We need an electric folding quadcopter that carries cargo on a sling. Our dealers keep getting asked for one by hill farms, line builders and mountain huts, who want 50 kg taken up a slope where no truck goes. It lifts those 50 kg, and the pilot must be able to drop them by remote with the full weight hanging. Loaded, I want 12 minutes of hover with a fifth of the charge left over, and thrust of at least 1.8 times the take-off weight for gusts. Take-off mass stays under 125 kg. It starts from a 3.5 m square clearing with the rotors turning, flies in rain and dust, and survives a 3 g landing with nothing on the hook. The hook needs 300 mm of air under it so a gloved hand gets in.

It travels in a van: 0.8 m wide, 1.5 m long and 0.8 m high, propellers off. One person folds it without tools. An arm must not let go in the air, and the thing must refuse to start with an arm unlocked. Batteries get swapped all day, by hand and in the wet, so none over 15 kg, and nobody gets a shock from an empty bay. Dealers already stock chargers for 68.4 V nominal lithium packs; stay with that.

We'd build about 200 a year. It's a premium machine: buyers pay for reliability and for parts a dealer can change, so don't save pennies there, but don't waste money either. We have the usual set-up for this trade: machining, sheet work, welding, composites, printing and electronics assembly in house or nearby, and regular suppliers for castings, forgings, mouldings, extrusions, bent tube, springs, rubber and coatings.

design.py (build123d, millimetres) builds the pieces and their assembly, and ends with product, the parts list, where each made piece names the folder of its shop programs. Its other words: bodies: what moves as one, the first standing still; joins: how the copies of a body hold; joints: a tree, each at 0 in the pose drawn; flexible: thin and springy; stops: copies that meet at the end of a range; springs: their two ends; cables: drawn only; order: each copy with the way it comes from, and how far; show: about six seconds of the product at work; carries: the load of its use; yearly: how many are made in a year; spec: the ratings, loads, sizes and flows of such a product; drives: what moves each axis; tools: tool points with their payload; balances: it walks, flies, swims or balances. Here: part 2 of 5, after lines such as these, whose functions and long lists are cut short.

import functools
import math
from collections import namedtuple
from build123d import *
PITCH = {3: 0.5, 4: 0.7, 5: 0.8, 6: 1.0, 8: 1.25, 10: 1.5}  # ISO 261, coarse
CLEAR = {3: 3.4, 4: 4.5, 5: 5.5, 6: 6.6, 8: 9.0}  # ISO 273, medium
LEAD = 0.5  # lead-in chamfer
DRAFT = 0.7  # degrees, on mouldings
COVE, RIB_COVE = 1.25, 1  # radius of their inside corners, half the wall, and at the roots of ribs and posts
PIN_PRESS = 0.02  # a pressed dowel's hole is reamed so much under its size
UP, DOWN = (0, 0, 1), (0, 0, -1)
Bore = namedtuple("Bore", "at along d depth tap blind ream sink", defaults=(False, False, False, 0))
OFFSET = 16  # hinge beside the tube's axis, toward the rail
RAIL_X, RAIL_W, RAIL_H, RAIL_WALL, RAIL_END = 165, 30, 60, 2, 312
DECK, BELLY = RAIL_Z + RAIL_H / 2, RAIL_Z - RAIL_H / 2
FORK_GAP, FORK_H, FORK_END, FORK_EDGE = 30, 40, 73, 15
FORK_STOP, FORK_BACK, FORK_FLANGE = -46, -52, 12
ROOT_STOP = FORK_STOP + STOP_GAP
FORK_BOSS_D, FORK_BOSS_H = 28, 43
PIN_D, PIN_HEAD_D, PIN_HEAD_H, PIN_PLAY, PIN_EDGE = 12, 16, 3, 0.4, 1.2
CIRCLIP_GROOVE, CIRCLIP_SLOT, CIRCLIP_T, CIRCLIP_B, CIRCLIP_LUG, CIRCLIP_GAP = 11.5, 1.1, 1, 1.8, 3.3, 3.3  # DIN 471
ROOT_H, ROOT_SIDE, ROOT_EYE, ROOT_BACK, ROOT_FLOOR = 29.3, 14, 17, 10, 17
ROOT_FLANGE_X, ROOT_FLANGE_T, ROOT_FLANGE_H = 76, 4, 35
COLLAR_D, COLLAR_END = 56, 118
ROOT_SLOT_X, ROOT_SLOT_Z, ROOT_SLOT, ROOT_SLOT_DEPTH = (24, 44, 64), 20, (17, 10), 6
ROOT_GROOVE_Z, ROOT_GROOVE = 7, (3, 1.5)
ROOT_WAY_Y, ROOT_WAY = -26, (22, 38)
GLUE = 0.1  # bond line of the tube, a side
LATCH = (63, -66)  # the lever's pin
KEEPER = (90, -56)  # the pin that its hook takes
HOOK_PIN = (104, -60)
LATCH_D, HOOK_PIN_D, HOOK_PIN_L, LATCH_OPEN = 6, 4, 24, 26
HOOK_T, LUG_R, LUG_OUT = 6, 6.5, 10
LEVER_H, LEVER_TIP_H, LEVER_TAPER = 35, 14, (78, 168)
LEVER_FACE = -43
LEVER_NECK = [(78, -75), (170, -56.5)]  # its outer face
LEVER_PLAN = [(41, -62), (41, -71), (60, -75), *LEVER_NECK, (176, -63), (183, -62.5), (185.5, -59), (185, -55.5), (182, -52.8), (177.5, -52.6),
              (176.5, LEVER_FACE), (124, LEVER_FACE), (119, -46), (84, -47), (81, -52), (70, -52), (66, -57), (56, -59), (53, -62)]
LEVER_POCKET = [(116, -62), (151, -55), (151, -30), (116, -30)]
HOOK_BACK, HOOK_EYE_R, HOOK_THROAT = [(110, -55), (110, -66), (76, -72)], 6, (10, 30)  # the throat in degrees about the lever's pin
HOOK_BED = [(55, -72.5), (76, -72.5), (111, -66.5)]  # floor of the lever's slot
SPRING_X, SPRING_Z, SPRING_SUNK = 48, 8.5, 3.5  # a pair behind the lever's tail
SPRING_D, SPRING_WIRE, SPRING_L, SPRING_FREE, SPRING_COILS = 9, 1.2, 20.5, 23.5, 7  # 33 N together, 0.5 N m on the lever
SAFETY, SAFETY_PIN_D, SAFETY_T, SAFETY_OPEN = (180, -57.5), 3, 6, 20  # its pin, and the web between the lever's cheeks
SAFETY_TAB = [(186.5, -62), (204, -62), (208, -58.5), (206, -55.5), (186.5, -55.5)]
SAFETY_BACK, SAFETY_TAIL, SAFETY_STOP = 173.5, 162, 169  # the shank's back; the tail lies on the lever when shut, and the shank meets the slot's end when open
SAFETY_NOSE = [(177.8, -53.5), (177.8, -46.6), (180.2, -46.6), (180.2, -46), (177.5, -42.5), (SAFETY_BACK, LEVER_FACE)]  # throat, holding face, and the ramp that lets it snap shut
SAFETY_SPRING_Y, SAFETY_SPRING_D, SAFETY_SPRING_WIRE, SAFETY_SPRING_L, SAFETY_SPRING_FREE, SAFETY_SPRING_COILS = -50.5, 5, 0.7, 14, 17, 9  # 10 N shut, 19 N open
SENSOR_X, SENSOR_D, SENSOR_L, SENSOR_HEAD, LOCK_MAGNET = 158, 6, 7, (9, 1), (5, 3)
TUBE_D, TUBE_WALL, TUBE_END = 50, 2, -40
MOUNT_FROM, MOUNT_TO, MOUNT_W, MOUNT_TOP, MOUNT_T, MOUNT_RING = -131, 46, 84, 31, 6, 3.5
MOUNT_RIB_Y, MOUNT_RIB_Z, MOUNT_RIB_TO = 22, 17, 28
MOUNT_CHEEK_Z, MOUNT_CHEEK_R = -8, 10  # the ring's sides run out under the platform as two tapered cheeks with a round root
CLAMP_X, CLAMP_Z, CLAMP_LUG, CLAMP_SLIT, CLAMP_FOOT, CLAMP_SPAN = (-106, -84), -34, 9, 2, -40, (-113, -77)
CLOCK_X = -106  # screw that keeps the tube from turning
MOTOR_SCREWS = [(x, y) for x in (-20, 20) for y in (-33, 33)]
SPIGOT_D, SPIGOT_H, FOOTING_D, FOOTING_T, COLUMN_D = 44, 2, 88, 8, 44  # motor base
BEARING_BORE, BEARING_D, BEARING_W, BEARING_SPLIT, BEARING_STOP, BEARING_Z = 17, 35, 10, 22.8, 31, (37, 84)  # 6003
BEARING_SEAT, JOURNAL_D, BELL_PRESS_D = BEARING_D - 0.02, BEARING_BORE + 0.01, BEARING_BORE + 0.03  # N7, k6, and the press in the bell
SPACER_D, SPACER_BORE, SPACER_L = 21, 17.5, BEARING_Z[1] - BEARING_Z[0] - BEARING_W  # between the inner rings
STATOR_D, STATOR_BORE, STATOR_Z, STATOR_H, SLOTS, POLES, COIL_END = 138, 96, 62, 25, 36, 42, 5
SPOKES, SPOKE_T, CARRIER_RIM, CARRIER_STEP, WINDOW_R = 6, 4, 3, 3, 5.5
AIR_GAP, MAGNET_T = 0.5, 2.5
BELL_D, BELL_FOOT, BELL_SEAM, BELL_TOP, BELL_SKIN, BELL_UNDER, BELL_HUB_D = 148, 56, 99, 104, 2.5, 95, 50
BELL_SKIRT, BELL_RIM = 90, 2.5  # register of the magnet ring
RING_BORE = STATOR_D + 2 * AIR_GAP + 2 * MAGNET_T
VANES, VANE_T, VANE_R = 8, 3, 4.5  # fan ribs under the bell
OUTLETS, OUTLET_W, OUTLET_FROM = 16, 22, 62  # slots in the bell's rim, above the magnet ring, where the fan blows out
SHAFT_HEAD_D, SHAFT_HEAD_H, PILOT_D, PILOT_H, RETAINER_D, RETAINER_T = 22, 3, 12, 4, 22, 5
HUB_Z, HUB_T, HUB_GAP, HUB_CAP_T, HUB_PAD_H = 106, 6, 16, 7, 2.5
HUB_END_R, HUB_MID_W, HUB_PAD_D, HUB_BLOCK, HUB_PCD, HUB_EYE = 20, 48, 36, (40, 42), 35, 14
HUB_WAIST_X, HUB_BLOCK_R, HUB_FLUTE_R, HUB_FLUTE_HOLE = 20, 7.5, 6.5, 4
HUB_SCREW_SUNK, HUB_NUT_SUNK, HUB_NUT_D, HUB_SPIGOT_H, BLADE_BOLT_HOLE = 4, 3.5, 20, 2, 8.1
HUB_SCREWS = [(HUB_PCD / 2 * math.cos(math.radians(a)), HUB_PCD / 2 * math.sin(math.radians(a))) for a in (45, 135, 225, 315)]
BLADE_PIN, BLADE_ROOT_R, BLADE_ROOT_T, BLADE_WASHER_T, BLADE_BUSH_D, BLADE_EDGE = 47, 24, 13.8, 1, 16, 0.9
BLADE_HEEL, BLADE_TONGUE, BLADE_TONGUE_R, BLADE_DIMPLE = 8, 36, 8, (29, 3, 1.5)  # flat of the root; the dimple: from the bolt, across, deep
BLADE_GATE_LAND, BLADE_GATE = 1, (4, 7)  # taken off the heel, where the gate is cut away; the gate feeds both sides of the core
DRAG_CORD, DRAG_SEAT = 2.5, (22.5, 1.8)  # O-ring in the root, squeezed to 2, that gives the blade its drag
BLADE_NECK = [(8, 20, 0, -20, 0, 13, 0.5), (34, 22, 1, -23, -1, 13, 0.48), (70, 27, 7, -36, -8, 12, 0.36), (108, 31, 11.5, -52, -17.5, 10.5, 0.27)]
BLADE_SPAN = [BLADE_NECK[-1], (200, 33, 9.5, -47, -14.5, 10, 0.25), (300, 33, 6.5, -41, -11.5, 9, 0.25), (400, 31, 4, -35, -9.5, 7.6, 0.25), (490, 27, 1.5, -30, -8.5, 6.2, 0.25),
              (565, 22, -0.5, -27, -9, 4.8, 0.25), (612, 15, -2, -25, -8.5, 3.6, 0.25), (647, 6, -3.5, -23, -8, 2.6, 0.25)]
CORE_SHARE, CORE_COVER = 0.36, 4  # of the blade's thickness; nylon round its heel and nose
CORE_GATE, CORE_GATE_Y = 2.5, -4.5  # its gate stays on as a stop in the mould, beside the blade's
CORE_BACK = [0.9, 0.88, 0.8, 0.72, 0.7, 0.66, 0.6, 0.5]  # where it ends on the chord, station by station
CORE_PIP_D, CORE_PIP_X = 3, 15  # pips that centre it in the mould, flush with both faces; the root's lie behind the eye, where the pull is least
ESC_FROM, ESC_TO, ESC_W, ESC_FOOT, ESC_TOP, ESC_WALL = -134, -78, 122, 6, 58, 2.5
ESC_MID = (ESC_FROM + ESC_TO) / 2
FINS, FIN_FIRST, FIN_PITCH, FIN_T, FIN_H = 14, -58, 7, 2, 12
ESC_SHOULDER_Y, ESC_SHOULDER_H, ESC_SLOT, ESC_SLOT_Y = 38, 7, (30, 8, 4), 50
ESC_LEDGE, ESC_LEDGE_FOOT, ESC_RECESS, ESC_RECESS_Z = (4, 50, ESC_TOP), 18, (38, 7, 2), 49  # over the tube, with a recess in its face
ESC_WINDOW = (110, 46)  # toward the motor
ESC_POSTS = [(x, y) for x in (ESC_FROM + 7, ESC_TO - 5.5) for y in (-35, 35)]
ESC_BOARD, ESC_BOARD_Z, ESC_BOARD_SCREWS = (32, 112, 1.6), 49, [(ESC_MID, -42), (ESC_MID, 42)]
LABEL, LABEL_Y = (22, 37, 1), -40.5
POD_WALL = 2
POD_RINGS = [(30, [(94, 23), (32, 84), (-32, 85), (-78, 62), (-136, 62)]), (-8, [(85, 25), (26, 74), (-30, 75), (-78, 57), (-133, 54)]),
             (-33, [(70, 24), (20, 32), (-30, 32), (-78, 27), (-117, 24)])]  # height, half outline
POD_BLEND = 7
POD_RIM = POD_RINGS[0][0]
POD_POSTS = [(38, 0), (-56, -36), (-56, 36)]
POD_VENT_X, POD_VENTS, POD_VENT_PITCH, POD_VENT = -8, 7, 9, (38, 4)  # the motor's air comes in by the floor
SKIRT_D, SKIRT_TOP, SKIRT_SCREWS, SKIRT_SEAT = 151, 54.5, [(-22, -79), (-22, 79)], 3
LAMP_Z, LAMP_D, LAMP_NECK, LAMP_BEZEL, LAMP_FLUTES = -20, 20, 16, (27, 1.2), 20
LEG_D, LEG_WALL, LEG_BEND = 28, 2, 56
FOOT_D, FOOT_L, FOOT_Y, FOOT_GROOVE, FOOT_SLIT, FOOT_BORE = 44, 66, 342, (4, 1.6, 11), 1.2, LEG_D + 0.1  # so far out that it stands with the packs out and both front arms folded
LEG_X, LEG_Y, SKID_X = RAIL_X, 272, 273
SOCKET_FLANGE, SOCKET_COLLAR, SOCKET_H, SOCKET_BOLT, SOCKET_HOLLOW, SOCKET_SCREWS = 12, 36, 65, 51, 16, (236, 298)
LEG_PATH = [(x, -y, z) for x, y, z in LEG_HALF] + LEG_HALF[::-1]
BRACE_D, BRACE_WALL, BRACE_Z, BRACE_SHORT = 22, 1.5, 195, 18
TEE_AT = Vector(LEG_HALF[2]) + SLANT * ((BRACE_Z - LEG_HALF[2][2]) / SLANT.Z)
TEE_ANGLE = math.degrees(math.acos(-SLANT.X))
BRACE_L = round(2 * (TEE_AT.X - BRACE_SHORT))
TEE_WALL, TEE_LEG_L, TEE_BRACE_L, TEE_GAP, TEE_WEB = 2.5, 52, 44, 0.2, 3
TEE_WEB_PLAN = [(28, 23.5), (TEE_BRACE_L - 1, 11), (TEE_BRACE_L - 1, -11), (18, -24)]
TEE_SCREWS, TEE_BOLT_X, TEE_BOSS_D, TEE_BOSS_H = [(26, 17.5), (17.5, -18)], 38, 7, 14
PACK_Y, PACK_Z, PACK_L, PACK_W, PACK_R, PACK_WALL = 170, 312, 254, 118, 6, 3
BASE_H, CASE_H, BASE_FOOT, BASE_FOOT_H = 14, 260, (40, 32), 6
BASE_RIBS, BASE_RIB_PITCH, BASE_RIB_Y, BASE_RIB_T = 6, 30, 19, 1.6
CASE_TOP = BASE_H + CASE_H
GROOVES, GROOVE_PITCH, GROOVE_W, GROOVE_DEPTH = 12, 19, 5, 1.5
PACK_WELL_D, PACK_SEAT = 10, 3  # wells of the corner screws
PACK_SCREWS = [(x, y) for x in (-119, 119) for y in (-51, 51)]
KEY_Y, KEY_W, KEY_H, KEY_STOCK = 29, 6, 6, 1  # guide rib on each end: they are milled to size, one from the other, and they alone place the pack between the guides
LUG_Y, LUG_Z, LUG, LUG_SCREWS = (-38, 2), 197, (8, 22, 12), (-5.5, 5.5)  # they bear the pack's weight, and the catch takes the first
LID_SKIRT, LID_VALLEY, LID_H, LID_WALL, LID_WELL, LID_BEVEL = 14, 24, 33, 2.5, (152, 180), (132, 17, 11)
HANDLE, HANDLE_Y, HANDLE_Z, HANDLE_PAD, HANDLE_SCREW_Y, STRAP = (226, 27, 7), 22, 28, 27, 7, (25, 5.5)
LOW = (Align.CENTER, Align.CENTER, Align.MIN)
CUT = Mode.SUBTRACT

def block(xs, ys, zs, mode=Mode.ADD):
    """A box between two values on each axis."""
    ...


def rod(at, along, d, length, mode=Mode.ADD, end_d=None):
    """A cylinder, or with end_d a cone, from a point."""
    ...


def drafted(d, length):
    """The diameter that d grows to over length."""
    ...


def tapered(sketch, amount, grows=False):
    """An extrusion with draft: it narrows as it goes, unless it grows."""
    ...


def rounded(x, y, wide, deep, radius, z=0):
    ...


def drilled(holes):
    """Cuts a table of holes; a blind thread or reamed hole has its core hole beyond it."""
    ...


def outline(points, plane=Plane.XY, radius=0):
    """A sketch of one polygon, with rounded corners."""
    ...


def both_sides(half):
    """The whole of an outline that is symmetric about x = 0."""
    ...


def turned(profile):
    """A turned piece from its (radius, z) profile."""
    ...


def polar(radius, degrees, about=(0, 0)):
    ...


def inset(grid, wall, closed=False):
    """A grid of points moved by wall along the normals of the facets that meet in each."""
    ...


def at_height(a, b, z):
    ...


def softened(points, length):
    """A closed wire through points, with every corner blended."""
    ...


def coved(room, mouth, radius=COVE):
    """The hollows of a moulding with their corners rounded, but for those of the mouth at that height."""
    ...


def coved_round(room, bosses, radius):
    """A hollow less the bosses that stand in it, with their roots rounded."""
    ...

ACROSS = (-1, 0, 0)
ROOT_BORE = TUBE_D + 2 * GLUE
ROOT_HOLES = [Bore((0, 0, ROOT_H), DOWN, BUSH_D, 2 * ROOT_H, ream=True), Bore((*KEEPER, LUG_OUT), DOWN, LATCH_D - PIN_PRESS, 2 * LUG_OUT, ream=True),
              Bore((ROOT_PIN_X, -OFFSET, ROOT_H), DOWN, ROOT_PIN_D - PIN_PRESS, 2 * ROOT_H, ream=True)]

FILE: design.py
@functools.cache
def root_casting(stock=0):
    """With stock left in the bore and on the faces that run between the cheeks."""
    flange_end_x = ROOT_FLANGE_X + ROOT_FLANGE_T
    with BuildPart() as root:
        with BuildSketch():
            Circle(ROOT_EYE)
            add(outline([(ROOT_EYE - 2, ROOT_SIDE), (4, ROOT_EYE), (0, ROOT_EYE), (0, -ROOT_EYE), (ROOT_BACK, -ROOT_EYE - 2), (ROOT_BACK, ROOT_STOP), (ROOT_FLANGE_X, ROOT_STOP),
                         (ROOT_FLANGE_X, ROOT_SIDE)]))
        extrude(amount=ROOT_H + stock, both=True)
        with BuildSketch(Plane.YZ.offset(ROOT_FLANGE_X)):
            with Locations(((ROOT_SIDE + ROOT_STOP) / 2, 0)):
                RectangleRounded(ROOT_SIDE - ROOT_STOP, 2 * ROOT_FLANGE_H, 4)
        extrude(amount=ROOT_FLANGE_T)
        rod((flange_end_x, -OFFSET, 0), (1, 0, 0), COLLAR_D, COLLAR_END - flange_end_x)
        for z in (HOOK_T / 2 + 0.8, -LUG_OUT):  # lugs of the keeper pin
            with BuildSketch(Plane.XY.offset(z)):
                with Locations(KEEPER):
                    Circle(LUG_R)
                add(outline([(KEEPER[0] + s * LUG_R, y) for s, y in ((-1, KEEPER[1]), (1, KEEPER[1]), (1, -40), (-1, -40))]))
            extrude(amount=LUG_OUT - HOOK_T / 2 - 0.8)
        for face, way, slots in ((ROOT_SIDE, 1, ROOT_SLOT_X), (ROOT_STOP, -1, ROOT_SLOT_X[::2])):  # solid where the set screws bear
            with BuildSketch(Plane.XZ.offset(-face)):
                with Locations(*((x, z) for x in slots for z in (-ROOT_SLOT_Z, ROOT_SLOT_Z))):
                    RectangleRounded(*ROOT_SLOT, 2)
            extrude(amount=way * ROOT_SLOT_DEPTH, mode=CUT)
        for z in (-ROOT_GROOVE_Z, ROOT_GROOVE_Z):  # grooves along the open side
            block((ROOT_SLOT_X[0] - 8, ROOT_SLOT_X[-1] + 8), (ROOT_SIDE - ROOT_GROOVE[1], ROOT_SIDE), (z - ROOT_GROOVE[0] / 2, z + ROOT_GROOVE[0] / 2), CUT)
        rod((ROOT_FLOOR, -OFFSET, 0), (1, 0, 0), ROOT_BORE - 2 * stock, COLLAR_END, CUT)
        with BuildSketch(Plane.YZ.offset(-ROOT_EYE)):  # way for the leads
            with Locations((ROOT_WAY_Y, 0)):
                RectangleRounded(*ROOT_WAY, 8)
        extrude(amount=ROOT_EYE + ROOT_FLOOR, mode=CUT)
    return root.part


def make_root():
    with BuildPart() as root:
        add(root_casting())
        rod((COLLAR_END - 1, -OFFSET, 0), (1, 0, 0), ROOT_BORE, 1, CUT, ROOT_BORE + 2)
        drilled(ROOT_HOLES)
    return root.part


PIN_SEAT = FORK_BOSS_H - PIN_HEAD_H
PIN_GRIP = PIN_SEAT + FORK_H + PIN_PLAY
PIN_L = PIN_GRIP + CIRCLIP_SLOT + PIN_EDGE
PIN_R = PIN_D / 2 - 0.015  # f7
PIN_PROFILE = [(0, PIN_HEAD_H), (PIN_HEAD_D / 2 - LEAD, PIN_HEAD_H), (PIN_HEAD_D / 2, PIN_HEAD_H - LEAD), (PIN_HEAD_D / 2, 0), (PIN_R, 0),
               (PIN_R, 0.4 - PIN_L), (PIN_R - 0.4, -PIN_L), (0, -PIN_L)]
PIN_HOLE = Bore((0, 0, PIN_HEAD_H), DOWN, 5, 7, tap=True, blind=True)


def make_hinge_pin():
    """Hardened and ground; the thread in its head is for pulling it."""
    with BuildPart() as pin:
        add(turned(PIN_PROFILE))
        add(turned([(r, -PIN_GRIP - z) for r, z in ((CIRCLIP_GROOVE / 2, 0), (PIN_D, 0), (PIN_D, CIRCLIP_SLOT), (CIRCLIP_GROOVE / 2, CIRCLIP_SLOT))]), mode=CUT)
        drilled([PIN_HOLE])
    return pin.part


SAFETY_SPRING_FOOT = SAFETY_BACK - SAFETY_SPRING_L
LEVER_HOLES = [Bore((*LATCH, LEVER_H / 2), DOWN, LATCH_D + 0.05, LEVER_H, ream=True), Bore((*HOOK_PIN, LEVER_H / 2), DOWN, HOOK_PIN_D - PIN_PRESS, LEVER_H, ream=True),
               Bore((*SAFETY, LEVER_TIP_H / 2), DOWN, SAFETY_PIN_D - PIN_PRESS, LEVER_TIP_H, ream=True),
               Bore((SAFETY_STOP, SAFETY_SPRING_Y, 0), ACROSS, SAFETY_SPRING_D + 0.5, SAFETY_STOP - SAFETY_SPRING_FOOT, blind=True)]
SPRING_FOOT = FORK_BACK + SPRING_SUNK - SPRING_L
MAGNET_FLOOR = LEVER_FACE - LOCK_MAGNET[1] - GLUE


def lever_slots():
    """All open toward the arm."""
    with BuildPart() as slots:
        extrude(outline([*HOOK_BED, (HOOK_BED[-1][0], -30), (HOOK_BED[0][0], -30)]), HOOK_T / 2 + 0.3, both=True)
        block((KEEPER[0] - 11, KEEPER[0] + 8.5), (KEEPER[1] - LUG_R - 1.5, -30), (-LUG_OUT - 1, LUG_OUT + 1))  # room for the lugs
        extrude(outline(LEVER_POCKET), LEVER_TIP_H / 2 - 3, both=True)  # lightening
        rod((SENSOR_X, MAGNET_FLOOR, 0), (0, 1, 0), LOCK_MAGNET[0] + 2 * GLUE, 20)
        block((SAFETY_STOP, 200), (-70, -30), (-SAFETY_T / 2 - 0.3, SAFETY_T / 2 + 0.3))  # between the cheeks
        for z in (-SPRING_Z, SPRING_Z):  # flared, since the springs lean as the lever turns
            rod((SPRING_X, SPRING_FOOT, z), (0, 1, 0), SPRING_D + 0.6, 7, end_d=SPRING_D + 2)
            rod((SPRING_X, SPRING_FOOT + 7, z), (0, 1, 0), SPRING_D + 2, 30)
    return slots.part


def lever_casting():
    with BuildPart() as lever:
        extrude(outline(LEVER_PLAN, radius=1.5), LEVER_H / 2, both=True)
        for s in (-1, 1):
            extrude(outline([(LEVER_TAPER[0], s * LEVER_H / 2), (LEVER_TAPER[1], s * LEVER_TIP_H / 2), (220, s * LEVER_TIP_H / 2), (220, s * LEVER_H / 2)], Plane.XZ), 80, mode=CUT)
        add(lever_slots(), mode=CUT)
    return lever.part


def make_lever():
    with BuildPart() as lever:
        add(lever_casting())
        drilled(LEVER_HOLES)
    return lever.part


HOOK_HOLES = [Bore((*LATCH, HOOK_T / 2), DOWN, LATCH_D + 0.05, HOOK_T, ream=True), Bore((*HOOK_PIN, HOOK_T / 2), DOWN, HOOK_PIN_D - PIN_PRESS, HOOK_T, ream=True)]


def make_hook():
    """Its throat runs round the lever's pin, so that the arm's pull can't open it; the back of its nose is the ramp that the keeper lifts."""
    throat = math.dist(LATCH, KEEPER) + LATCH_D / 2 + 0.02
    root, nose = (polar(throat, angle, LATCH) for angle in HOOK_THROAT)
    below, above = (polar(HOOK_EYE_R, angle, LATCH) for angle in (-90, 90))
    with BuildPart() as hook:
        with BuildSketch():
            with BuildLine():
                Polyline(nose, polar(throat + 2, HOOK_THROAT[1] + 1.5, LATCH), *HOOK_BACK, below)
                RadiusArc(below, above, HOOK_EYE_R)
                Line(above, root)
                RadiusArc(root, nose, -throat)
            make_face()
        extrude(amount=HOOK_T / 2, both=True)
        drilled(HOOK_HOLES)
    return hook.part


def make_latch_spring():
    return make_tube(SPRING_D, SPRING_D - 2 * SPRING_WIRE, SPRING_L)


SAFETY_HOLES = [Bore((*SAFETY, SAFETY_T / 2), DOWN, SAFETY_PIN_D + 0.05, SAFETY_T, ream=True)]


def on_neck(x):
    (x0, y0), (x1, y1) = LEVER_NECK
    return x, y0 + (y1 - y0) * (x - x0) / (x1 - x0)


def safety_casting():
    """A web between the lever's cheeks, the tab beyond them, and a pip in the spring's end."""
    tail, heel = on_neck(SAFETY_TAIL), on_neck(SAFETY_STOP + 1)
    web = [tail, (tail[0], tail[1] - 2), (SAFETY_BACK, SAFETY_TAB[0][1]), *((x + 1, y) for x, y in (SAFETY_TAB[0], SAFETY_TAB[-1])), (SAFETY[0] + 3, SAFETY_NOSE[0][1]),
           *SAFETY_NOSE, (SAFETY_BACK, SAFETY_NOSE[0][1]), heel]
    with BuildPart() as catch:
        extrude(outline(web, radius=0.3), SAFETY_T / 2, both=True)
        extrude(outline(SAFETY_TAB, radius=1), LEVER_TIP_H / 2, both=True)
        rod((SAFETY_BACK, SAFETY_SPRING_Y, 0), ACROSS, 3, 1.5, end_d=2)
    return catch.part


def make_safety_catch():
    with BuildPart() as catch:
        add(safety_casting())
        drilled(SAFETY_HOLES)
    return catch.part


def make_safety_spring():
    return make_tube(SAFETY_SPRING_D, SAFETY_SPRING_D - 2 * SAFETY_SPRING_WIRE, SAFETY_SPRING_L)


# ---------------------------------------------------------------- landing gear
def leg_bends():
    """Start, middle and end of each bend, and its angle."""
    path, bends = [Vector(p) for p in LEG_PATH], []
    for before, corner, after in zip(path, path[1:], path[2:]):
        a, b = (corner - before).normalized(), (after - corner).normalized()
        angle = a.get_angle(b)
        run = LEG_BEND * math.tan(math.radians(angle / 2))
        bends.append((corner - a * run, corner + (b - a).normalized() * (math.hypot(LEG_BEND, run) - LEG_BEND), corner + b * run, angle))
    return bends


LEG_HOLES = [Bore((LEG_X, s * LEG_Y - LEG_D / 2, BELLY - SOCKET_BOLT), (0, 1, 0), CLEAR[5], LEG_D) for s in (-1, 1)]


def make_leg():
    with BuildPart() as leg:
        with BuildLine() as path:
            last = LEG_PATH[0]
            for start, middle, end, _ in leg_bends():
                Line(last, start)
                ThreePointArc(start, middle, end)
                last = end
            Line(last, LEG_PATH[-1])
        with BuildSketch(Plane(LEG_PATH[0], z_dir=DOWN)):
            Circle(LEG_D / 2)
            Circle(LEG_D / 2 - LEG_WALL, mode=CUT)
        sweep(path=path.wire())
        drilled(LEG_HOLES)
    return leg.part


SOCKET_FEET = [(0, y - LEG_Y) for y in SOCKET_SCREWS]
SPIGOT_FIT = LEG_D - 2 * LEG_WALL - 0.3
SOCKET_HOLES = [Bore((x, y, -SOCKET_FLANGE), UP, CLEAR[5], SOCKET_FLANGE) for x, y in SOCKET_FEET]
SOCKET_BORE = [Bore((0, 0, 0), DOWN, SOCKET_HOLLOW, SOCKET_H)]
SOCKET_CROSS = [Bore((0, -SPIGOT_FIT / 2, -SOCKET_BOLT), (0, 1, 0), CLEAR[5], SPIGOT_FIT)]


def make_leg_socket():
    """A flange under the rail, a collar, and a spigot in the leg's tube."""
    with BuildPart() as socket:
        with BuildSketch():
            with Locations((0, sum(SOCKET_SCREWS) / 2 - LEG_Y)):
                RectangleRounded(RAIL_W - 1, SOCKET_SCREWS[1] - SOCKET_SCREWS[0] + 14, 7)
        extrude(amount=-SOCKET_FLANGE)
        rod((0, 0, 0), DOWN, LEG_D, SOCKET_COLLAR)
        rod((0, 0, 0), DOWN, SPIGOT_FIT, SOCKET_H)
        chamfer(socket.faces().sort_by(Axis.Z)[0].edges(), 1)
        drilled(SOCKET_HOLES + SOCKET_BORE + SOCKET_CROSS)
    return socket.part


BRACE_HOLES = [Bore((s * (TEE_AT.X - TEE_BOLT_X), -BRACE_D / 2, 0), (0, 1, 0), CLEAR[3], BRACE_D) for s in (-1, 1)]


def make_brace():
    with BuildPart() as brace:
        with BuildSketch(Plane.YZ):
            Circle(BRACE_D / 2)
            Circle(BRACE_D / 2 - BRACE_WALL, mode=CUT)
        extrude(amount=BRACE_L / 2, both=True)
        drilled(BRACE_HOLES)
    return brace.part


TEE_LEG = Vector(*polar(1, TEE_ANGLE), 0)


def tee_tubes(wall, extra=0):
    with BuildPart() as tubes:
        rod(TEE_LEG * -(TEE_LEG_L / 2 + extra), TEE_LEG, LEG_D + 2 * wall, TEE_LEG_L + 2 * extra)
        rod((0, 0, 0), (1, 0, 0), BRACE_D + 2 * wall, TEE_BRACE_L + extra)
    return tubes.part


def make_tee_front():
    """Half of a tee clamp: the brace along x, the leg in the same plane."""
    with BuildPart() as tee:
        add(tee_tubes(TEE_WALL))
        web = [tuple(TEE_LEG * (TEE_LEG_L / 2 - 1))[:2], *TEE_WEB_PLAN, tuple(TEE_LEG * (1 - TEE_LEG_L / 2))[:2]]
        extrude(outline(web, radius=3), TEE_GAP + TEE_WEB)
        rod((TEE_BOLT_X, 0, TEE_BOSS_H), DOWN, TEE_BOSS_D, TEE_BOSS_H, end_d=drafted(TEE_BOSS_D, TEE_BOSS_H))
        add(tee_tubes(0, 5), mode=CUT)
        split(bisect_by=Plane.XY.offset(TEE_GAP))
        drilled([Bore((x, y, 0), UP, CLEAR[3], TEE_BOSS_H) for x, y in [*TEE_SCREWS, (TEE_BOLT_X, 0)]])
    return tee.part


def make_tee_back():
    with BuildPart() as tee:
        add(mirror(make_tee_front(), Plane.XY, mode=Mode.PRIVATE))
    return tee.part


def make_foot():
    """A slit sleeve with two grooves for its ties."""
    (width, depth, at), r, end = FOOT_GROOVE, FOOT_D / 2, FOOT_L / 2
    half = [(r, at - width / 2), (r - depth, at - width / 2), (r - depth, at + width / 2), (r, at + width / 2), (r, end - 2), (r - 2, end), (FOOT_BORE / 2, end)]
    with BuildPart() as foot:
        add(turned([*half, *((x, -z) for x, z in reversed(half))]))
        block((0, r), (-FOOT_SLIT / 2, FOOT_SLIT / 2), (-end, end), CUT)
    return foot.part


# ---------------------------------------------------------------- drive unit
MOUNT_UNDER = MOUNT_TOP - MOUNT_T
MOUNT_HOLES = [*(Bore((x, y, MOUNT_TOP), DOWN, CLEAR[5], MOUNT_T) for x, y in MOTOR_SCREWS), *(Bore((x, y, MOUNT_TOP), DOWN, CLEAR[4], MOUNT_T) for x, y in ESC_POSTS),
               *(Bore((x, y, MOUNT_TOP), DOWN, 4, MOUNT_T, tap=True) for x, y in POD_POSTS), Bore((CLOCK_X, 0, MOUNT_TOP), DOWN, 5, MOUNT_T + 0.5, tap=True)]
CLAMP_Y = CLAMP_SLIT / 2 + CLAMP_LUG
CLAMP_HOLES = [hole for x in CLAMP_X for hole in (Bore((x, CLAMP_Y, CLAMP_Z), (0, -1, 0), CLEAR[5], CLAMP_LUG), Bore((x, -CLAMP_SLIT / 2, CLAMP_Z), (0, -1, 0), 5, CLAMP_LUG, tap=True))]
MOUNT_RING_FOOT = -TUBE_D / 2 - MOUNT_RING


def mount_section():
    """Extruded closed; the slit is sawn."""
    with BuildSketch() as section:
        Circle(TUBE_D / 2 + MOUNT_RING)
        with Locations((0, MOUNT_TOP - MOUNT_T / 2)):
            RectangleRounded(MOUNT_W, MOUNT_T, 1)
        add(outline(both_sides([(MOUNT_RIB_Y, MOUNT_RIB_Z), (MOUNT_RIB_Y, MOUNT_TOP - 1)])))
        add(outline(both_sides([(CLAMP_Y, CLAMP_FOOT), (CLAMP_Y, -20)]), radius=1))
        Circle(TUBE_D / 2, mode=CUT)
    return section.sketch

def make_mount():
    """Slit clamp for the 50 mm tube, with the platform for motor and controller."""
    with BuildPart() as mount:
        extrude(Plane.YZ.offset(MOUNT_FROM) * mount_section(), MOUNT_TO - MOUNT_FROM)
        for xs in ((MOUNT_FROM, CLAMP_SPAN[0]), (CLAMP_SPAN[1], MOUNT_TO)):
            block(xs, (-MOUNT_W, MOUNT_W), (CLAMP_FOOT, MOUNT_RING_FOOT + 1), CUT)
        with BuildSketch(Plane.XZ) as under_cheeks:  # the leads turn here
            add(outline([(TUBE_END, CLAMP_FOOT), (TUBE_END, MOUNT_CHEEK_Z), (MOUNT_RIB_TO, MOUNT_RIB_Z), (MOUNT_RIB_TO, CLAMP_FOOT)]))
            fillet(under_cheeks.vertices().sort_by_distance((TUBE_END, MOUNT_CHEEK_Z))[0], MOUNT_CHEEK_R)
        extrude(amount=MOUNT_W, both=True, mode=CUT)
        block((MOUNT_RIB_TO, MOUNT_TO), (-MOUNT_W, MOUNT_W), (CLAMP_FOOT, MOUNT_UNDER), CUT)
        block((MOUNT_FROM, TUBE_END), (-CLAMP_SLIT / 2, CLAMP_SLIT / 2), (CLAMP_FOOT, 0), CUT)
        rod((0, 0, MOUNT_TOP), DOWN, SPIGOT_D + 0.1, SPIGOT_H + 0.3, CUT)
        drilled(MOUNT_HOLES + CLAMP_HOLES)
    return mount.part


BASE_TOP = BEARING_Z[1] + BEARING_W
BASE_OUTSIDE = [(SPIGOT_D / 2 - LEAD, MOUNT_TOP - SPIGOT_H), (SPIGOT_D / 2, MOUNT_TOP - SPIGOT_H + LEAD), (SPIGOT_D / 2, MOUNT_TOP), (FOOTING_D / 2, MOUNT_TOP),
                (FOOTING_D / 2, MOUNT_TOP + FOOTING_T), (COLUMN_D / 2, MOUNT_TOP + FOOTING_T), (COLUMN_D / 2, STATOR_Z - CARRIER_STEP), (STATOR_BORE / 2 + 2, STATOR_Z - CARRIER_STEP),
                (STATOR_BORE / 2 + 2, STATOR_Z), (STATOR_BORE / 2 - 0.02, STATOR_Z), (STATOR_BORE / 2 - 0.02, STATOR_Z + STATOR_H - LEAD),
                (STATOR_BORE / 2 - 0.02 - LEAD, STATOR_Z + STATOR_H), (COLUMN_D / 2, STATOR_Z + STATOR_H), (COLUMN_D / 2, BASE_TOP)]
BASE_INSIDE = [(BEARING_SEAT / 2 + LEAD, BASE_TOP), (BEARING_SEAT / 2, BASE_TOP - LEAD), (BEARING_SEAT / 2, BEARING_Z[1]), (BEARING_STOP / 2, BEARING_Z[1]),
               (BEARING_STOP / 2, BEARING_Z[0] + BEARING_W), (BEARING_SEAT / 2, BEARING_Z[0] + BEARING_W), (BEARING_SEAT / 2, MOUNT_TOP - SPIGOT_H + LEAD),
               (BEARING_SEAT / 2 + LEAD, MOUNT_TOP - SPIGOT_H)]
BASE_HOLES = [Bore((x, y, MOUNT_TOP), UP, 5, FOOTING_T, tap=True) for x, y in MOTOR_SCREWS]


def windows(inner, outer, count, rib, radius):
    """The pockets between the ribs of a wheel."""
    with BuildSketch() as pockets:
        Circle(outer)
        Circle(inner, mode=CUT)
        with PolarLocations(outer / 2, count):
            Rectangle(outer + 2, rib, mode=CUT)
        fillet(pockets.vertices(), radius)
    return pockets.sketch


def carrier_windows():
    return windows(COLUMN_D / 2 + 1, STATOR_BORE / 2 - CARRIER_RIM, SPOKES, SPOKE_T, WINDOW_R)


def make_motor_base():
    """Bearing tube for two 6003, and the spoked carrier of the stator."""
    with BuildPart() as base:
        add(turned(BASE_OUTSIDE + BASE_INSIDE))
        extrude(Pos(0, 0, STATOR_Z - CARRIER_STEP) * carrier_windows(), STATOR_H + CARRIER_STEP, mode=CUT)
        drilled(BASE_HOLES)
    return base.part


YOKE_R, TOOTH_W, TIP_T = STATOR_BORE / 2 + 4, 4.6, 1.6


def make_stator():
    with BuildPart() as stator:
        with BuildSketch():
            Circle(STATOR_D / 2)
            with PolarLocations(0, SLOTS):
                tip = STATOR_D / 2 - TIP_T
                add(outline([polar(YOKE_R, 2.5), polar(tip, 1.95), polar(tip, 4.1), polar(tip + 3, 4.1), polar(tip + 3, 5.9), polar(tip, 5.9), polar(tip, 8.05), polar(YOKE_R, 7.5)]), mode=CUT)
            Circle(STATOR_BORE / 2, mode=CUT)
        extrude(amount=STATOR_H)
    return stator.part


def make_winding():
    """A coil on each tooth, linked underneath."""
    with BuildPart() as coil:
        with BuildSketch(Plane.YZ.offset(YOKE_R + 1)):
            with Locations((0, STATOR_H / 2)):
                RectangleRounded(TOOTH_W + 4.2, STATOR_H + 2 * COIL_END - 2, 4)
                Rectangle(TOOTH_W + 0.1, STATOR_H, mode=CUT)
        extrude(amount=STATOR_D / 2 - TIP_T - YOKE_R - 1.6)
    with BuildPart() as winding:
        with PolarLocations(0, SLOTS):
            add(coil.part)
        add(turned([(YOKE_R + 2, -COIL_END), (YOKE_R + 9, -COIL_END), (YOKE_R + 9, -2.5), (YOKE_R + 2, -2.5)]))
    return winding.part


def make_magnet_ring():
    with BuildPart() as ring:
        add(turned([(RING_BORE / 2, BELL_FOOT), (BELL_D / 2 - LEAD, BELL_FOOT), (BELL_D / 2, BELL_FOOT + LEAD), (BELL_D / 2, BELL_SEAM - LEAD), (BELL_D / 2 - LEAD, BELL_SEAM), (RING_BORE / 2, BELL_SEAM)]))
        with BuildSketch(Plane.XY.offset(STATOR_Z)):
            with PolarLocations(STATOR_D / 2 + AIR_GAP + MAGNET_T / 2 + 0.1, POLES):
                Rectangle(MAGNET_T + 0.2, 8.5)
        extrude(amount=STATOR_H)
    return ring.part


BELL_OUTSIDE = [(BEARING_BORE / 2 + LEAD, BASE_TOP), (SHAFT_HEAD_D / 2, BASE_TOP), (SHAFT_HEAD_D / 2, BELL_UNDER), (RING_BORE / 2 - BELL_RIM, BELL_UNDER), (RING_BORE / 2 - BELL_RIM, BELL_SKIRT),
                (RING_BORE / 2 - 0.02 - LEAD, BELL_SKIRT), (RING_BORE / 2 - 0.02, BELL_SKIRT + LEAD), (RING_BORE / 2 - 0.02, BELL_SEAM), (BELL_D / 2, BELL_SEAM), (BELL_D / 2, BELL_TOP - 2.5), (BELL_D / 2 - 2.5, BELL_TOP),
                (BELL_HUB_D / 2, BELL_TOP), (BELL_HUB_D / 2, HUB_Z)]
BELL_INSIDE = [(SHAFT_HEAD_D / 2 + 0.2, HUB_Z), (SHAFT_HEAD_D / 2 + 0.2, HUB_Z - SHAFT_HEAD_H), (BEARING_BORE / 2, HUB_Z - SHAFT_HEAD_H), (BEARING_BORE / 2, BASE_TOP + LEAD)]
BELL_HOLES = [Bore((x, y, BELL_UNDER), UP, 6, HUB_Z - BELL_UNDER, tap=True) for x, y in HUB_SCREWS]


def bell_windows():
    return windows(BELL_HUB_D / 2, RING_BORE / 2 - BELL_RIM - 0.5, VANES, VANE_T, VANE_R)


OUTLET_TURNS = [(n + 0.5) * 360 / OUTLETS for n in range(OUTLETS)]


def bell_outlet():
    return rounded(OUTLET_FROM + 10, 0, 20, OUTLET_W, VANE_R, BELL_SKIRT)


def make_bell():
    with BuildPart() as bell:
        add(turned(BELL_OUTSIDE + BELL_INSIDE))
        extrude(Pos(0, 0, BELL_UNDER) * bell_windows(), BELL_TOP - BELL_SKIN - BELL_UNDER, mode=CUT)
        for turn in OUTLET_TURNS:  # notches through the register, which the magnet ring closes up to the seam
            extrude(Rot(0, 0, turn) * bell_outlet(), BELL_TOP - BELL_SKIN - BELL_SKIRT, mode=CUT)
        drilled(BELL_HOLES)
    return bell.part


SHAFT_FOOT = BEARING_Z[0] + 0.6  # short of the ring's face, so that the retainer clamps rings that are each 0.12 narrow (ISO 492)
SHAFT_PROFILE = [(0, HUB_Z + PILOT_H), (PILOT_D / 2 - 0.02 - LEAD, HUB_Z + PILOT_H), (PILOT_D / 2 - 0.02, HUB_Z + PILOT_H - LEAD), (PILOT_D / 2 - 0.02, HUB_Z),
                 (SHAFT_HEAD_D / 2, HUB_Z), (SHAFT_HEAD_D / 2, HUB_Z - SHAFT_HEAD_H), (BELL_PRESS_D / 2, HUB_Z - SHAFT_HEAD_H), (BELL_PRESS_D / 2, BASE_TOP + LEAD),
                 (JOURNAL_D / 2, BASE_TOP), (JOURNAL_D / 2, SHAFT_FOOT + LEAD), (JOURNAL_D / 2 - LEAD, SHAFT_FOOT), (0, SHAFT_FOOT)]
SHAFT_HOLE = Bore((0, 0, SHAFT_FOOT), UP, 6, 13, tap=True, blind=True)


def make_shaft():
    with BuildPart() as shaft:
        add(turned(SHAFT_PROFILE))
        drilled([SHAFT_HOLE])
    return shaft.part


def make_bearing_spacer():
    """The retainer clamps the inner rings through it, and not through the balls."""
    return make_tube(SPACER_D, SPACER_BORE, SPACER_L)


RETAINER_HOLE = Bore((0, 0, 0), UP, CLEAR[6], RETAINER_T, sink=13.5)


def make_retainer():
    with BuildPart() as retainer:
        rod((0, 0, 0), UP, RETAINER_D, RETAINER_T)
        chamfer(retainer.edges().filter_by(GeomType.CIRCLE).sort_by(Axis.Z)[0], LEAD)
        drilled([RETAINER_HOLE])
    return retainer.part


def hub_plan():
    with BuildSketch() as plan:
        SlotCenterToCenter(2 * BLADE_PIN, 2 * HUB_END_R)
        add(outline(both_sides([(HUB_WAIST_X, -HUB_MID_W / 2), (BLADE_PIN, -HUB_END_R), (BLADE_PIN, HUB_END_R), (HUB_WAIST_X, HUB_MID_W / 2)])))
    return plan.sketch


HUB_HOLES = [*(Bore((x, y, 0), UP, CLEAR[6], HUB_T + HUB_GAP) for x, y in HUB_SCREWS), Bore((0, 0, 0), UP, PILOT_D, HUB_T + HUB_GAP + HUB_SPIGOT_H, ream=True),
             *(Bore((x, 0, 0), UP, BLADE_BOLT_HOLE, HUB_T, sink=18) for x in (-BLADE_PIN, BLADE_PIN))]
HUB_FLUTE_HOLES = [Bore((0, s * HUB_BLOCK[1] / 2, HUB_T + HUB_GAP / 2), (0, -s, 0), HUB_FLUTE_HOLE, HUB_BLOCK[1] / 2) for s in (-1, 1)]
HUB_SPIGOT_D = HUB_EYE + 2


def make_hub():
    with BuildPart() as hub:
        extrude(hub_plan(), HUB_T)
        with BuildSketch():
            RectangleRounded(*HUB_BLOCK, HUB_BLOCK_R)
            with Locations((0, -HUB_BLOCK[1] / 2), (0, HUB_BLOCK[1] / 2)):
                Circle(HUB_FLUTE_R, mode=CUT)
        extrude(amount=HUB_T + HUB_GAP)
        rod((0, 0, 0), UP, HUB_SPIGOT_D - 0.05, HUB_T + HUB_GAP + HUB_SPIGOT_H)
        drilled(HUB_HOLES + HUB_FLUTE_HOLES)
    return hub.part


CAP_HOLES = [*(Bore((x, y, HUB_CAP_T), DOWN, CLEAR[6], HUB_CAP_T) for x, y in HUB_SCREWS), Bore((0, 0, HUB_CAP_T), DOWN, HUB_SPIGOT_D, HUB_CAP_T, ream=True),
             *(Bore((x, 0, HUB_CAP_T + HUB_PAD_H), DOWN, BLADE_BOLT_HOLE, HUB_CAP_T + HUB_PAD_H) for x in (-BLADE_PIN, BLADE_PIN)),
             *(Bore((x, 0, HUB_CAP_T + HUB_PAD_H), DOWN, HUB_NUT_D, HUB_NUT_SUNK, blind=True) for x in (-BLADE_PIN, BLADE_PIN)),
             *(Bore((x, y, HUB_CAP_T), DOWN, 11, HUB_SCREW_SUNK, blind=True) for x, y in HUB_SCREWS)]


def make_hub_cap():
    with BuildPart() as cap:
        extrude(hub_plan(), HUB_CAP_T)
        for x in (-BLADE_PIN, BLADE_PIN):
            rod((x, 0, 0), UP, HUB_PAD_D, HUB_CAP_T + HUB_PAD_H)
        drilled(CAP_HOLES)
    return cap.part


def camber(row, s):
    """The point of a section's mean line, s from 0 at the leading edge to 1."""
    x, y0, z0, y1, z1, _, thickest = row
    return Vector(x, y0 + (y1 - y0) * s, z0 + (z1 - z0) * s + (y0 - y1) * (0.5 - thickest) * 0.7 * s * (1 - s))


def aerofoil(row):
    """One curve round the leading edge, closed by the trailing edge's land."""
    thickness, thickest = row[5:]
    power = (1 - thickest) / thickest / 2
    steps = [(k / 10) ** 2 for k in range(11)]
    half = [Vector(0, 0, (thickness - BLADE_EDGE * thickest) / 2 * math.sqrt(s / thickest) * ((1 - s) / (1 - thickest)) ** power + BLADE_EDGE / 2 * s) for s in steps]
    points = [camber(row, s) + h for s, h in zip(steps, half)][::-1] + [camber(row, s) - h for s, h in zip(steps, half)][1:]
    return Wire([Edge.make_spline(points, parameters=list(range(len(points)))), Edge.make_line(points[-1], points[0])])


@functools.cache
def blade_body():
    with BuildPart() as blade:
        neck, span = (Solid.make_loft([aerofoil(row) for row in rows]) for rows in (BLADE_NECK, BLADE_SPAN))
        add(neck.fuse(span, tol=0.02))
        with BuildSketch():
            with Locations((BLADE_HEEL / 2, 0)):
                SlotCenterToCenter(BLADE_HEEL, 2 * BLADE_ROOT_R)
            with Locations((BLADE_TONGUE, 0)):
                Circle(BLADE_TONGUE_R)
            flank = math.degrees(math.acos((BLADE_ROOT_R - BLADE_TONGUE_R) / (BLADE_TONGUE - BLADE_HEEL)))
            add(outline([polar(r, s * flank, (x, 0)) for s, ends in ((-1, 1), (1, -1)) for x, r in ((BLADE_HEEL, BLADE_ROOT_R), (BLADE_TONGUE, BLADE_TONGUE_R))[::ends]]))
        extrude(amount=BLADE_ROOT_T / 2, both=True, taper=3)
        land, lean = BLADE_GATE_LAND - BLADE_ROOT_R, drafted(0, BLADE_ROOT_T) / 2
        extrude(outline([(land, 0), (land + lean, BLADE_ROOT_T), (-2 * BLADE_ROOT_R, 0), (land + lean, -BLADE_ROOT_T)], Plane.XZ), BLADE_ROOT_R, both=True, mode=CUT)
    return blade.part


def blade_eye():
    rod((0, 0, -BLADE_ROOT_T / 2), UP, BLADE_BUSH_D + 0.2, BLADE_ROOT_T, CUT, drafted(BLADE_BUSH_D + 0.2, BLADE_ROOT_T))


@functools.cache
def blade_whole():
    """Both shots."""
    with BuildPart() as blade:
        add(blade_body())
        for x, d, depth in ((0, *DRAG_SEAT), BLADE_DIMPLE):
            rod((x, 0, BLADE_ROOT_T / 2 - depth), UP, d, depth, CUT, drafted(d, depth))
        blade_eye()
    return blade.part


def core_row(row, back):
    """The core's section, on the blade's mean line."""
    x, y0, _, y1, _, thickness, thickest = row
    front = CORE_COVER / (y0 - y1)
    nose, tail = camber(row, front), camber(row, back)
    return x, nose.Y, nose.Z, tail.Y, tail.Z, CORE_SHARE * thickness, 0.5 - (back - front) * (0.5 - thickest)


CORE_ROWS = [core_row(row, back) for row, back in zip(BLADE_NECK + BLADE_SPAN[1:], CORE_BACK)]
CORE_ROOT_T = CORE_SHARE * BLADE_ROOT_T
CORE_NECK, CORE_SPAN = CORE_ROWS[:len(BLADE_NECK)], CORE_ROWS[len(BLADE_NECK) - 1:]


@functools.cache
def core_body():
    """Its pips and its gate stand proud here."""
    with BuildPart() as core:
        neck, span = (Solid.make_loft([aerofoil(row) for row in rows]) for rows in (CORE_NECK, CORE_SPAN))
        add(neck.fuse(span, tol=0.02))
        with BuildSketch():
            with Locations((BLADE_HEEL / 2, 0)):
                SlotCenterToCenter(BLADE_HEEL, 2 * (BLADE_ROOT_R - CORE_COVER))
        extrude(amount=CORE_ROOT_T / 2, both=True, taper=3)
        block((-BLADE_ROOT_R, 0), *((mid - CORE_GATE / 2, mid + CORE_GATE / 2) for mid in (CORE_GATE_Y, 0)))
        with BuildSketch():
            with Locations((CORE_PIP_X, 0)):
                Circle(drafted(CORE_PIP_D, BLADE_ROOT_T) / 2)
        extrude(amount=BLADE_ROOT_T, both=True, taper=DRAFT)
        with Locations([camber(row, row[-1]) for row in CORE_SPAN[1:-1]]):
            Cylinder(CORE_PIP_D / 2, BLADE_ROOT_T)
    return core.part


@functools.cache
def make_blade_core_ccw():
    with BuildPart() as core:
        add(core_body())
        add(blade_body(), mode=Mode.INTERSECT)
        blade_eye()
    return core.part


def make_blade_core_cw():
    with BuildPart() as core:
        add(mirror(make_blade_core_ccw(), Plane.XZ, mode=Mode.PRIVATE))
    return core.part


@functools.cache
def make_blade_ccw():
    """Along +x from its bolt, leading edge toward +y."""
    with BuildPart() as blade:
        add(blade_whole())
        add(core_body(), mode=CUT)
    return blade.part


def make_blade_cw():
    with BuildPart() as blade:
        add(mirror(make_blade_ccw(), Plane.XZ, mode=Mode.PRIVATE))
    return blade.part


BLADE_BUSH_L = HUB_GAP  # the bolt is tightened hard on it


def make_blade_bush():
    with BuildPart() as bush:
        add(make_tube(BLADE_BUSH_D, BLADE_BOLT_HOLE, BLADE_BUSH_L))
        chamfer(bush.edges().filter_by(GeomType.CIRCLE).group_by(SortBy.RADIUS)[-1].sort_by(Axis.Z)[-1], LEAD)
    return bush.part


ESC_CEILING = ESC_TOP - ESC_WALL
ESC_PAD_Z = ESC_BOARD_Z + ESC_BOARD[2]
ESC_HOLES = [*(Bore((x, y, MOUNT_TOP), UP, 4, 10, tap=True, blind=True) for x, y in ESC_POSTS), *(Bore((x, y, ESC_PAD_Z), UP, 3, 6, tap=True, blind=True) for x, y in ESC_BOARD_SCREWS)]


def esc_room():
    """Open below, toward the motor, and over the tube."""
    with BuildPart() as room:
        with BuildSketch(Plane.XY.offset(ESC_FOOT - 1)):
            with Locations((ESC_MID, 0)):
                RectangleRounded(ESC_TO - ESC_FROM - 2 * ESC_WALL, ESC_W - 2 * ESC_WALL, 2)
        extrude(amount=ESC_CEILING - ESC_FOOT + 1)
        block((ESC_MID, ESC_TO), (-ESC_WINDOW[0] / 2, ESC_WINDOW[0] / 2), (ESC_FOOT - 1, ESC_WINDOW[1]))
        rod((ESC_FROM - ESC_LEDGE[0], 0, 0), (1, 0, 0), TUBE_D + 2, ESC_LEDGE[0] + ESC_WALL + 1)
    return room.part


def esc_recess():
    return Plane.YZ.offset(ESC_FROM - ESC_LEDGE[0]) * rounded(0, ESC_RECESS_Z, *ESC_RECESS[:2], 2)


def esc_casting():
    with BuildPart() as case:
        with BuildSketch(Plane.XY.offset(ESC_FOOT)):
            with Locations((ESC_MID, 0)):
                RectangleRounded(ESC_TO - ESC_FROM, ESC_W, 4)
        extrude(amount=ESC_TOP - ESC_FOOT)
        block((ESC_FROM - ESC_LEDGE[0], ESC_FROM), (-ESC_LEDGE[1] / 2, ESC_LEDGE[1] / 2), (ESC_LEDGE_FOOT, ESC_LEDGE[2]))
        extrude(esc_recess(), ESC_RECESS[2], mode=CUT)
        profile = [(ESC_FROM + 1, ESC_TOP), (ESC_FROM + 5, ESC_TOP + FIN_H), (ESC_TO - 5, ESC_TOP + FIN_H), (ESC_TO - 1, ESC_TOP)]
        for n in range(FINS):
            extrude(outline(profile, Plane.XZ.offset(-FIN_FIRST - n * FIN_PITCH)), FIN_T / 2, both=True)
        with BuildSketch(Plane.XY.offset(ESC_TOP)):  # plain shoulder over the capacitors, with its slot
            with Locations((ESC_MID, (ESC_SHOULDER_Y + ESC_W / 2) / 2)):
                RectangleRounded(ESC_TO - ESC_FROM, ESC_W / 2 - ESC_SHOULDER_Y, 4)
        extrude(amount=ESC_SHOULDER_H, taper=25)
        with Locations((ESC_MID, ESC_SLOT_Y, ESC_TOP + ESC_SHOULDER_H - ESC_SLOT[2])):
            Box(*ESC_SLOT, align=LOW, mode=CUT)
        add(esc_room(), mode=CUT)
        for x, y in ESC_POSTS:
            rod((x, y, MOUNT_TOP), UP, 8, ESC_CEILING - MOUNT_TOP)
            block((x, ESC_FROM + 1 if x < ESC_MID else ESC_TO - 1), (y - 4, y + 4), (MOUNT_TOP, ESC_CEILING))
        for x, y in ESC_BOARD_SCREWS:
            rod((x, y, ESC_PAD_Z), UP, 7, ESC_TOP + 3 - ESC_PAD_Z + 1)
    return case.part


def make_esc_case():
    with BuildPart() as case:
        add(esc_casting())
        drilled(ESC_HOLES)
    return case.part


def make_label():
    with BuildPart() as label:
        with BuildSketch():
            RectangleRounded(*LABEL[:2], 2)
        extrude(amount=LABEL[2])
    return label.part


def pod_ring(z, half):
    return [Vector(x, y, z) for x, y in [*half, *((x, -y) for x, y in reversed(half))]]


@functools.cache
def pod_body(wall=0, past=0):
    """The bowl's outside, or with wall what lies so far within it."""
    rings = inset([pod_ring(*ring) for ring in POD_RINGS], -wall, closed=True)
    heights = (POD_RIM + past, None, POD_RINGS[-1][0] + wall)
    rings = [ring if z is None else [at_height(a, b, z) for a, b in zip(ring, rings[1])] for ring, z in zip(rings, heights)]
    middle = sum(p.Z for p in rings[1]) / len(rings[1])
    rings[1] = [at_height(a, b, middle) for a, b in zip(rings[1], rings[0])]
    return Solid.make_loft([softened(ring, POD_BLEND - wall / 3) for ring in rings], ruled=True)


def pod_openings():
    """For the controller's case, the tube, the clamp's lugs and the cooling air."""
    with BuildPart() as openings:
        block((-150, ESC_TO + 0.5), (-80, 80), (ESC_FOOT - 0.3, POD_RIM + 5))
        block((CLAMP_SPAN[0] - 1, CLAMP_SPAN[1] + 1), (-CLAMP_Y - 4, CLAMP_Y + 6.5), (CLAMP_FOOT, 0))
        with BuildSketch(Plane.YZ.offset(-150)):
            with Locations((0, 10)):
                SlotCenterToCenter(20, TUBE_D + 2 * MOUNT_RING + 2, rotation=90)
        extrude(amount=40)
        with BuildSketch(Plane.XY.offset(POD_RINGS[-1][0])):
            with Locations((POD_VENT_X, 0)), GridLocations(POD_VENT_PITCH, 0, POD_VENTS, 1):
                SlotOverall(*POD_VENT, rotation=90)
        extrude(amount=POD_WALL)
    return openings.part


POD_POST_SEAT, POD_POST_D, POD_POST_BORE = MOUNT_UNDER - 3, 11.4, 7.8
NOSE_FLAT = [Vector(ring[1][0][0], 0, ring[0]) for ring in POD_RINGS[1:]]
LAMP_AT = at_height(*NOSE_FLAT, LAMP_Z)
LAMP_WAY = (NOSE_FLAT[0] - NOSE_FLAT[1]).normalized().cross(Vector(0, -1, 0))
LAMP_HOLE = [Bore(tuple(LAMP_AT), tuple(-LAMP_WAY), LAMP_NECK, POD_WALL + 1)]


def pod_cores():
    """The wells that the three screws are reached through."""
    with BuildPart() as cores:
        for x, y in POD_POSTS:
            rod((x, y, POD_POST_SEAT), DOWN, POD_POST_BORE, 60, end_d=drafted(POD_POST_BORE, 60))
            rod((x, y, POD_POST_SEAT), UP, CLEAR[4], MOUNT_UNDER - POD_POST_SEAT)
    return cores.part


@functools.cache
def pod_moulding():
    with BuildPart() as posts:
        for x, y in POD_POSTS:
            rod((x, y, MOUNT_UNDER), DOWN, POD_POST_D, 60, end_d=drafted(POD_POST_D, 60))
    with BuildPart() as room:
        hollow, = coved(pod_body(POD_WALL, 1), POD_RIM + 1)
        add(coved_round(hollow, posts.solids(), RIB_COVE))
        for x, y in SKIRT_SCREWS:
            rod((x, y, POD_RIM), DOWN, 6, 30, CUT, drafted(6, 30))
    with BuildPart() as shell:
        add(pod_body())
        add(room.part, mode=CUT)
        add(pod_cores(), mode=CUT)
        add(pod_openings(), mode=CUT)
        for x, y in SKIRT_SCREWS:
            rod((x, y, POD_RIM), DOWN, 2.5, 10, CUT, 2.3)
    return shell.part


def make_pod_shell():
    with BuildPart() as shell:
        add(pod_moulding())
        drilled(LAMP_HOLE)
    return shell.part


@functools.cache
def skirt_body(wall=0, past=0):
    """From the bowl's rim in to a circle under the bell."""
    foot = pod_ring(POD_RIM, [*POD_RINGS[0][1][:3], (ESC_TO + 0.5, POD_RINGS[0][1][3][1])])
    head = [Vector(*polar(SKIRT_D / 2, math.degrees(math.atan2(p.Y, p.X))), SKIRT_TOP) for p in foot]
    lower = [at_height(a, b, POD_RIM - past) for a, b in zip(*inset([head, foot], -wall, closed=True))]
    rim = softened(lower, POD_BLEND - wall / 3)
    on_circle = lambda p: Vector(*polar(SKIRT_D / 2 - 1.2 * wall, math.degrees(math.atan2(p.Y, p.X))), SKIRT_TOP + past)
    return Solid.make_loft([rim, Wire([Edge.make_three_point_arc(*(on_circle(edge @ s) for s in (0, 0.5, 1))) for edge in rim.edges()])], ruled=True)


def skirt_openings():
    with BuildPart() as openings:
        block((ESC_TO - 5, -56), (-45, 45), (POD_RIM - 5, ESC_WINDOW[1]))
    return openings.part


def skirt_cores():
    with BuildPart() as cores:
        for x, y in SKIRT_SCREWS:
            rod((x, y, POD_RIM + SKIRT_SEAT), UP, 6, 25, end_d=drafted(6, 25))
            rod((x, y, POD_RIM), UP, 3.2, SKIRT_SEAT)
    return cores.part


def make_pod_skirt():
    with BuildPart() as posts:
        for x, y in SKIRT_SCREWS:
            rod((x, y, POD_RIM), UP, 9, SKIRT_TOP - POD_RIM, end_d=drafted(9, SKIRT_TOP - POD_RIM))
        add(skirt_body(POD_WALL / 2, 0.2), mode=Mode.INTERSECT)
    with BuildPart() as skirt:
        add(skirt_body())
        add(skirt_body(POD_WALL, 0.2), mode=CUT)
        add(posts.part)
        add(skirt_openings(), mode=CUT)
        add(skirt_cores(), mode=CUT)
    return skirt.part


# ---------------------------------------------------------------- batteries
CASE_END_HOLES = [Bore((x, y, z), way, 4, 13, tap=True) for x, y in PACK_SCREWS for z, way in ((BASE_H, UP), (CASE_TOP, DOWN))]
CASE_LUG_HOLES = [Bore((s * PACK_L / 2, lug + y, LUG_Z + LUG[2] / 2), (-s, 0, 0), 4, 2 * PACK_WALL, tap=True) for s in (-1, 1) for lug in LUG_Y for y in LUG_SCREWS]


def case_section(stock=0):
    """With stock left on the guide ribs."""
    grooves = [((n - (GROOVES - 1) / 2) * GROOVE_PITCH, s * PACK_W / 2) for n in range(GROOVES) for s in (-1, 1)]
    with BuildSketch() as section:
        RectangleRounded(PACK_L, PACK_W, PACK_R)
        RectangleRounded(PACK_L - 2 * PACK_WALL, PACK_W - 2 * PACK_WALL, PACK_R - PACK_WALL, mode=CUT)
        with Locations(*((x, y - math.copysign(PACK_WALL, y)) for x, y in grooves)):
            Rectangle(GROOVE_W + 2 * PACK_WALL, 2 * GROOVE_DEPTH)
        with Locations(*grooves):
            Rectangle(GROOVE_W, 2 * GROOVE_DEPTH, mode=CUT)
        for s in (-1, 1):
            with Locations((s * PACK_L / 2 + s * (KEY_H + stock - 1) / 2, KEY_Y)):
                Rectangle(KEY_H + stock + 1, KEY_W)
            with Locations(*((s * (PACK_L / 2 - PACK_WALL), y) for y in LUG_Y)):
                Rectangle(2 * PACK_WALL, LUG[1])
        with Locations(*((x + math.copysign(0.5, x), y + math.copysign(0.5, y)) for x, y in PACK_SCREWS)):
            RectangleRounded(10, 10, 2)
        with Locations(*PACK_SCREWS):
            Circle((4 - PITCH[4]) / 2, mode=CUT)
    return section.sketch


def make_pack_case():
    with BuildPart() as case:
        extrude(Pos(0, 0, BASE_H) * case_section(), CASE_H)
        drilled(CASE_END_HOLES + CASE_LUG_HOLES)
    return case.part


def corner_posts(z, amount):
    """What surrounds the wells of the corner screws, tied into the walls."""
    reach = PACK_WELL_D / 2 + 2
    return [tapered(rounded(x + math.copysign(15 - reach, x), y + math.copysign(15 - reach, y), 30, 30, reach, z), amount, grows=True) for x, y in PACK_SCREWS]


def corner_wells(z, way, hole=CLEAR[4], seat=PACK_SEAT):
    with BuildPart() as wells:
        for x, y in PACK_SCREWS:
            rod((x, y, z), way, hole, seat)
            rod((x, y, z + way[2] * seat), way, PACK_WELL_D, LID_H, end_d=drafted(PACK_WELL_D, LID_H))
    return wells.part


def base_tray(wall=0):
    return tapered(rounded(0, 0, PACK_L - 2 * wall, PACK_W - 2 * wall, PACK_R - wall, BASE_H), BASE_FOOT_H + wall - BASE_H)


def base_feet(wall=0, top=BASE_FOOT_H):
    """From the height top down; with wall, the room inside."""
    less = drafted(0, BASE_H - top) + 2 * wall + 0.4
    return [tapered(rounded(x * (PACK_L - BASE_FOOT[0]) / 2, y * (PACK_W - BASE_FOOT[1]) / 2, BASE_FOOT[0] - less, BASE_FOOT[1] - less, PACK_R - wall, top), wall - top)
            for x in (-1, 1) for y in (-1, 1)]


def base_body():
    """A tray on four feet."""
    with BuildPart() as body:
        add(base_tray())
        add(base_feet())
    return body.part


def base_room():
    posts = corner_posts(BASE_H, -BASE_H)
    with BuildPart() as cells:
        add(base_tray(LID_WALL))
        add(posts, mode=CUT)
        for n in range(BASE_RIBS):  # they carry the cells' floor
            add(tapered(rounded((n - (BASE_RIBS - 1) / 2) * BASE_RIB_PITCH, 0, BASE_RIB_T, PACK_W, 0.5, BASE_H), BASE_FOOT_H - BASE_H, grows=True), mode=CUT)
        for y in (-BASE_RIB_Y, BASE_RIB_Y):
            add(tapered(rounded(0, y, PACK_L, BASE_RIB_T, 0.5, BASE_H), BASE_FOOT_H - BASE_H, grows=True), mode=CUT)
    with BuildPart() as feet:
        add(base_feet(LID_WALL, BASE_H))
        add(posts, mode=CUT)
    with BuildPart() as room:
        add(coved(cells.part, BASE_H, RIB_COVE))
        add(coved(feet.part, BASE_H))
    return room.part

def make_pack_base():
    with BuildPart() as base:
        add(base_body())
        add(base_room(), mode=CUT)
        add(corner_wells(BASE_H, DOWN), mode=CUT)
    return base.part


HANDLE_SCREW_X = (HANDLE[0] - HANDLE_PAD) / 2
HANDLE_SCREWS = [(x, HANDLE_Y + y) for x in (-HANDLE_SCREW_X, HANDLE_SCREW_X) for y in (-HANDLE_SCREW_Y, HANDLE_SCREW_Y)]
PLUG_TOP = LID_VALLEY - LID_WALL
PLUG_SEAT, PLUG_EAR_T = PLUG_TOP - 6.5, 3
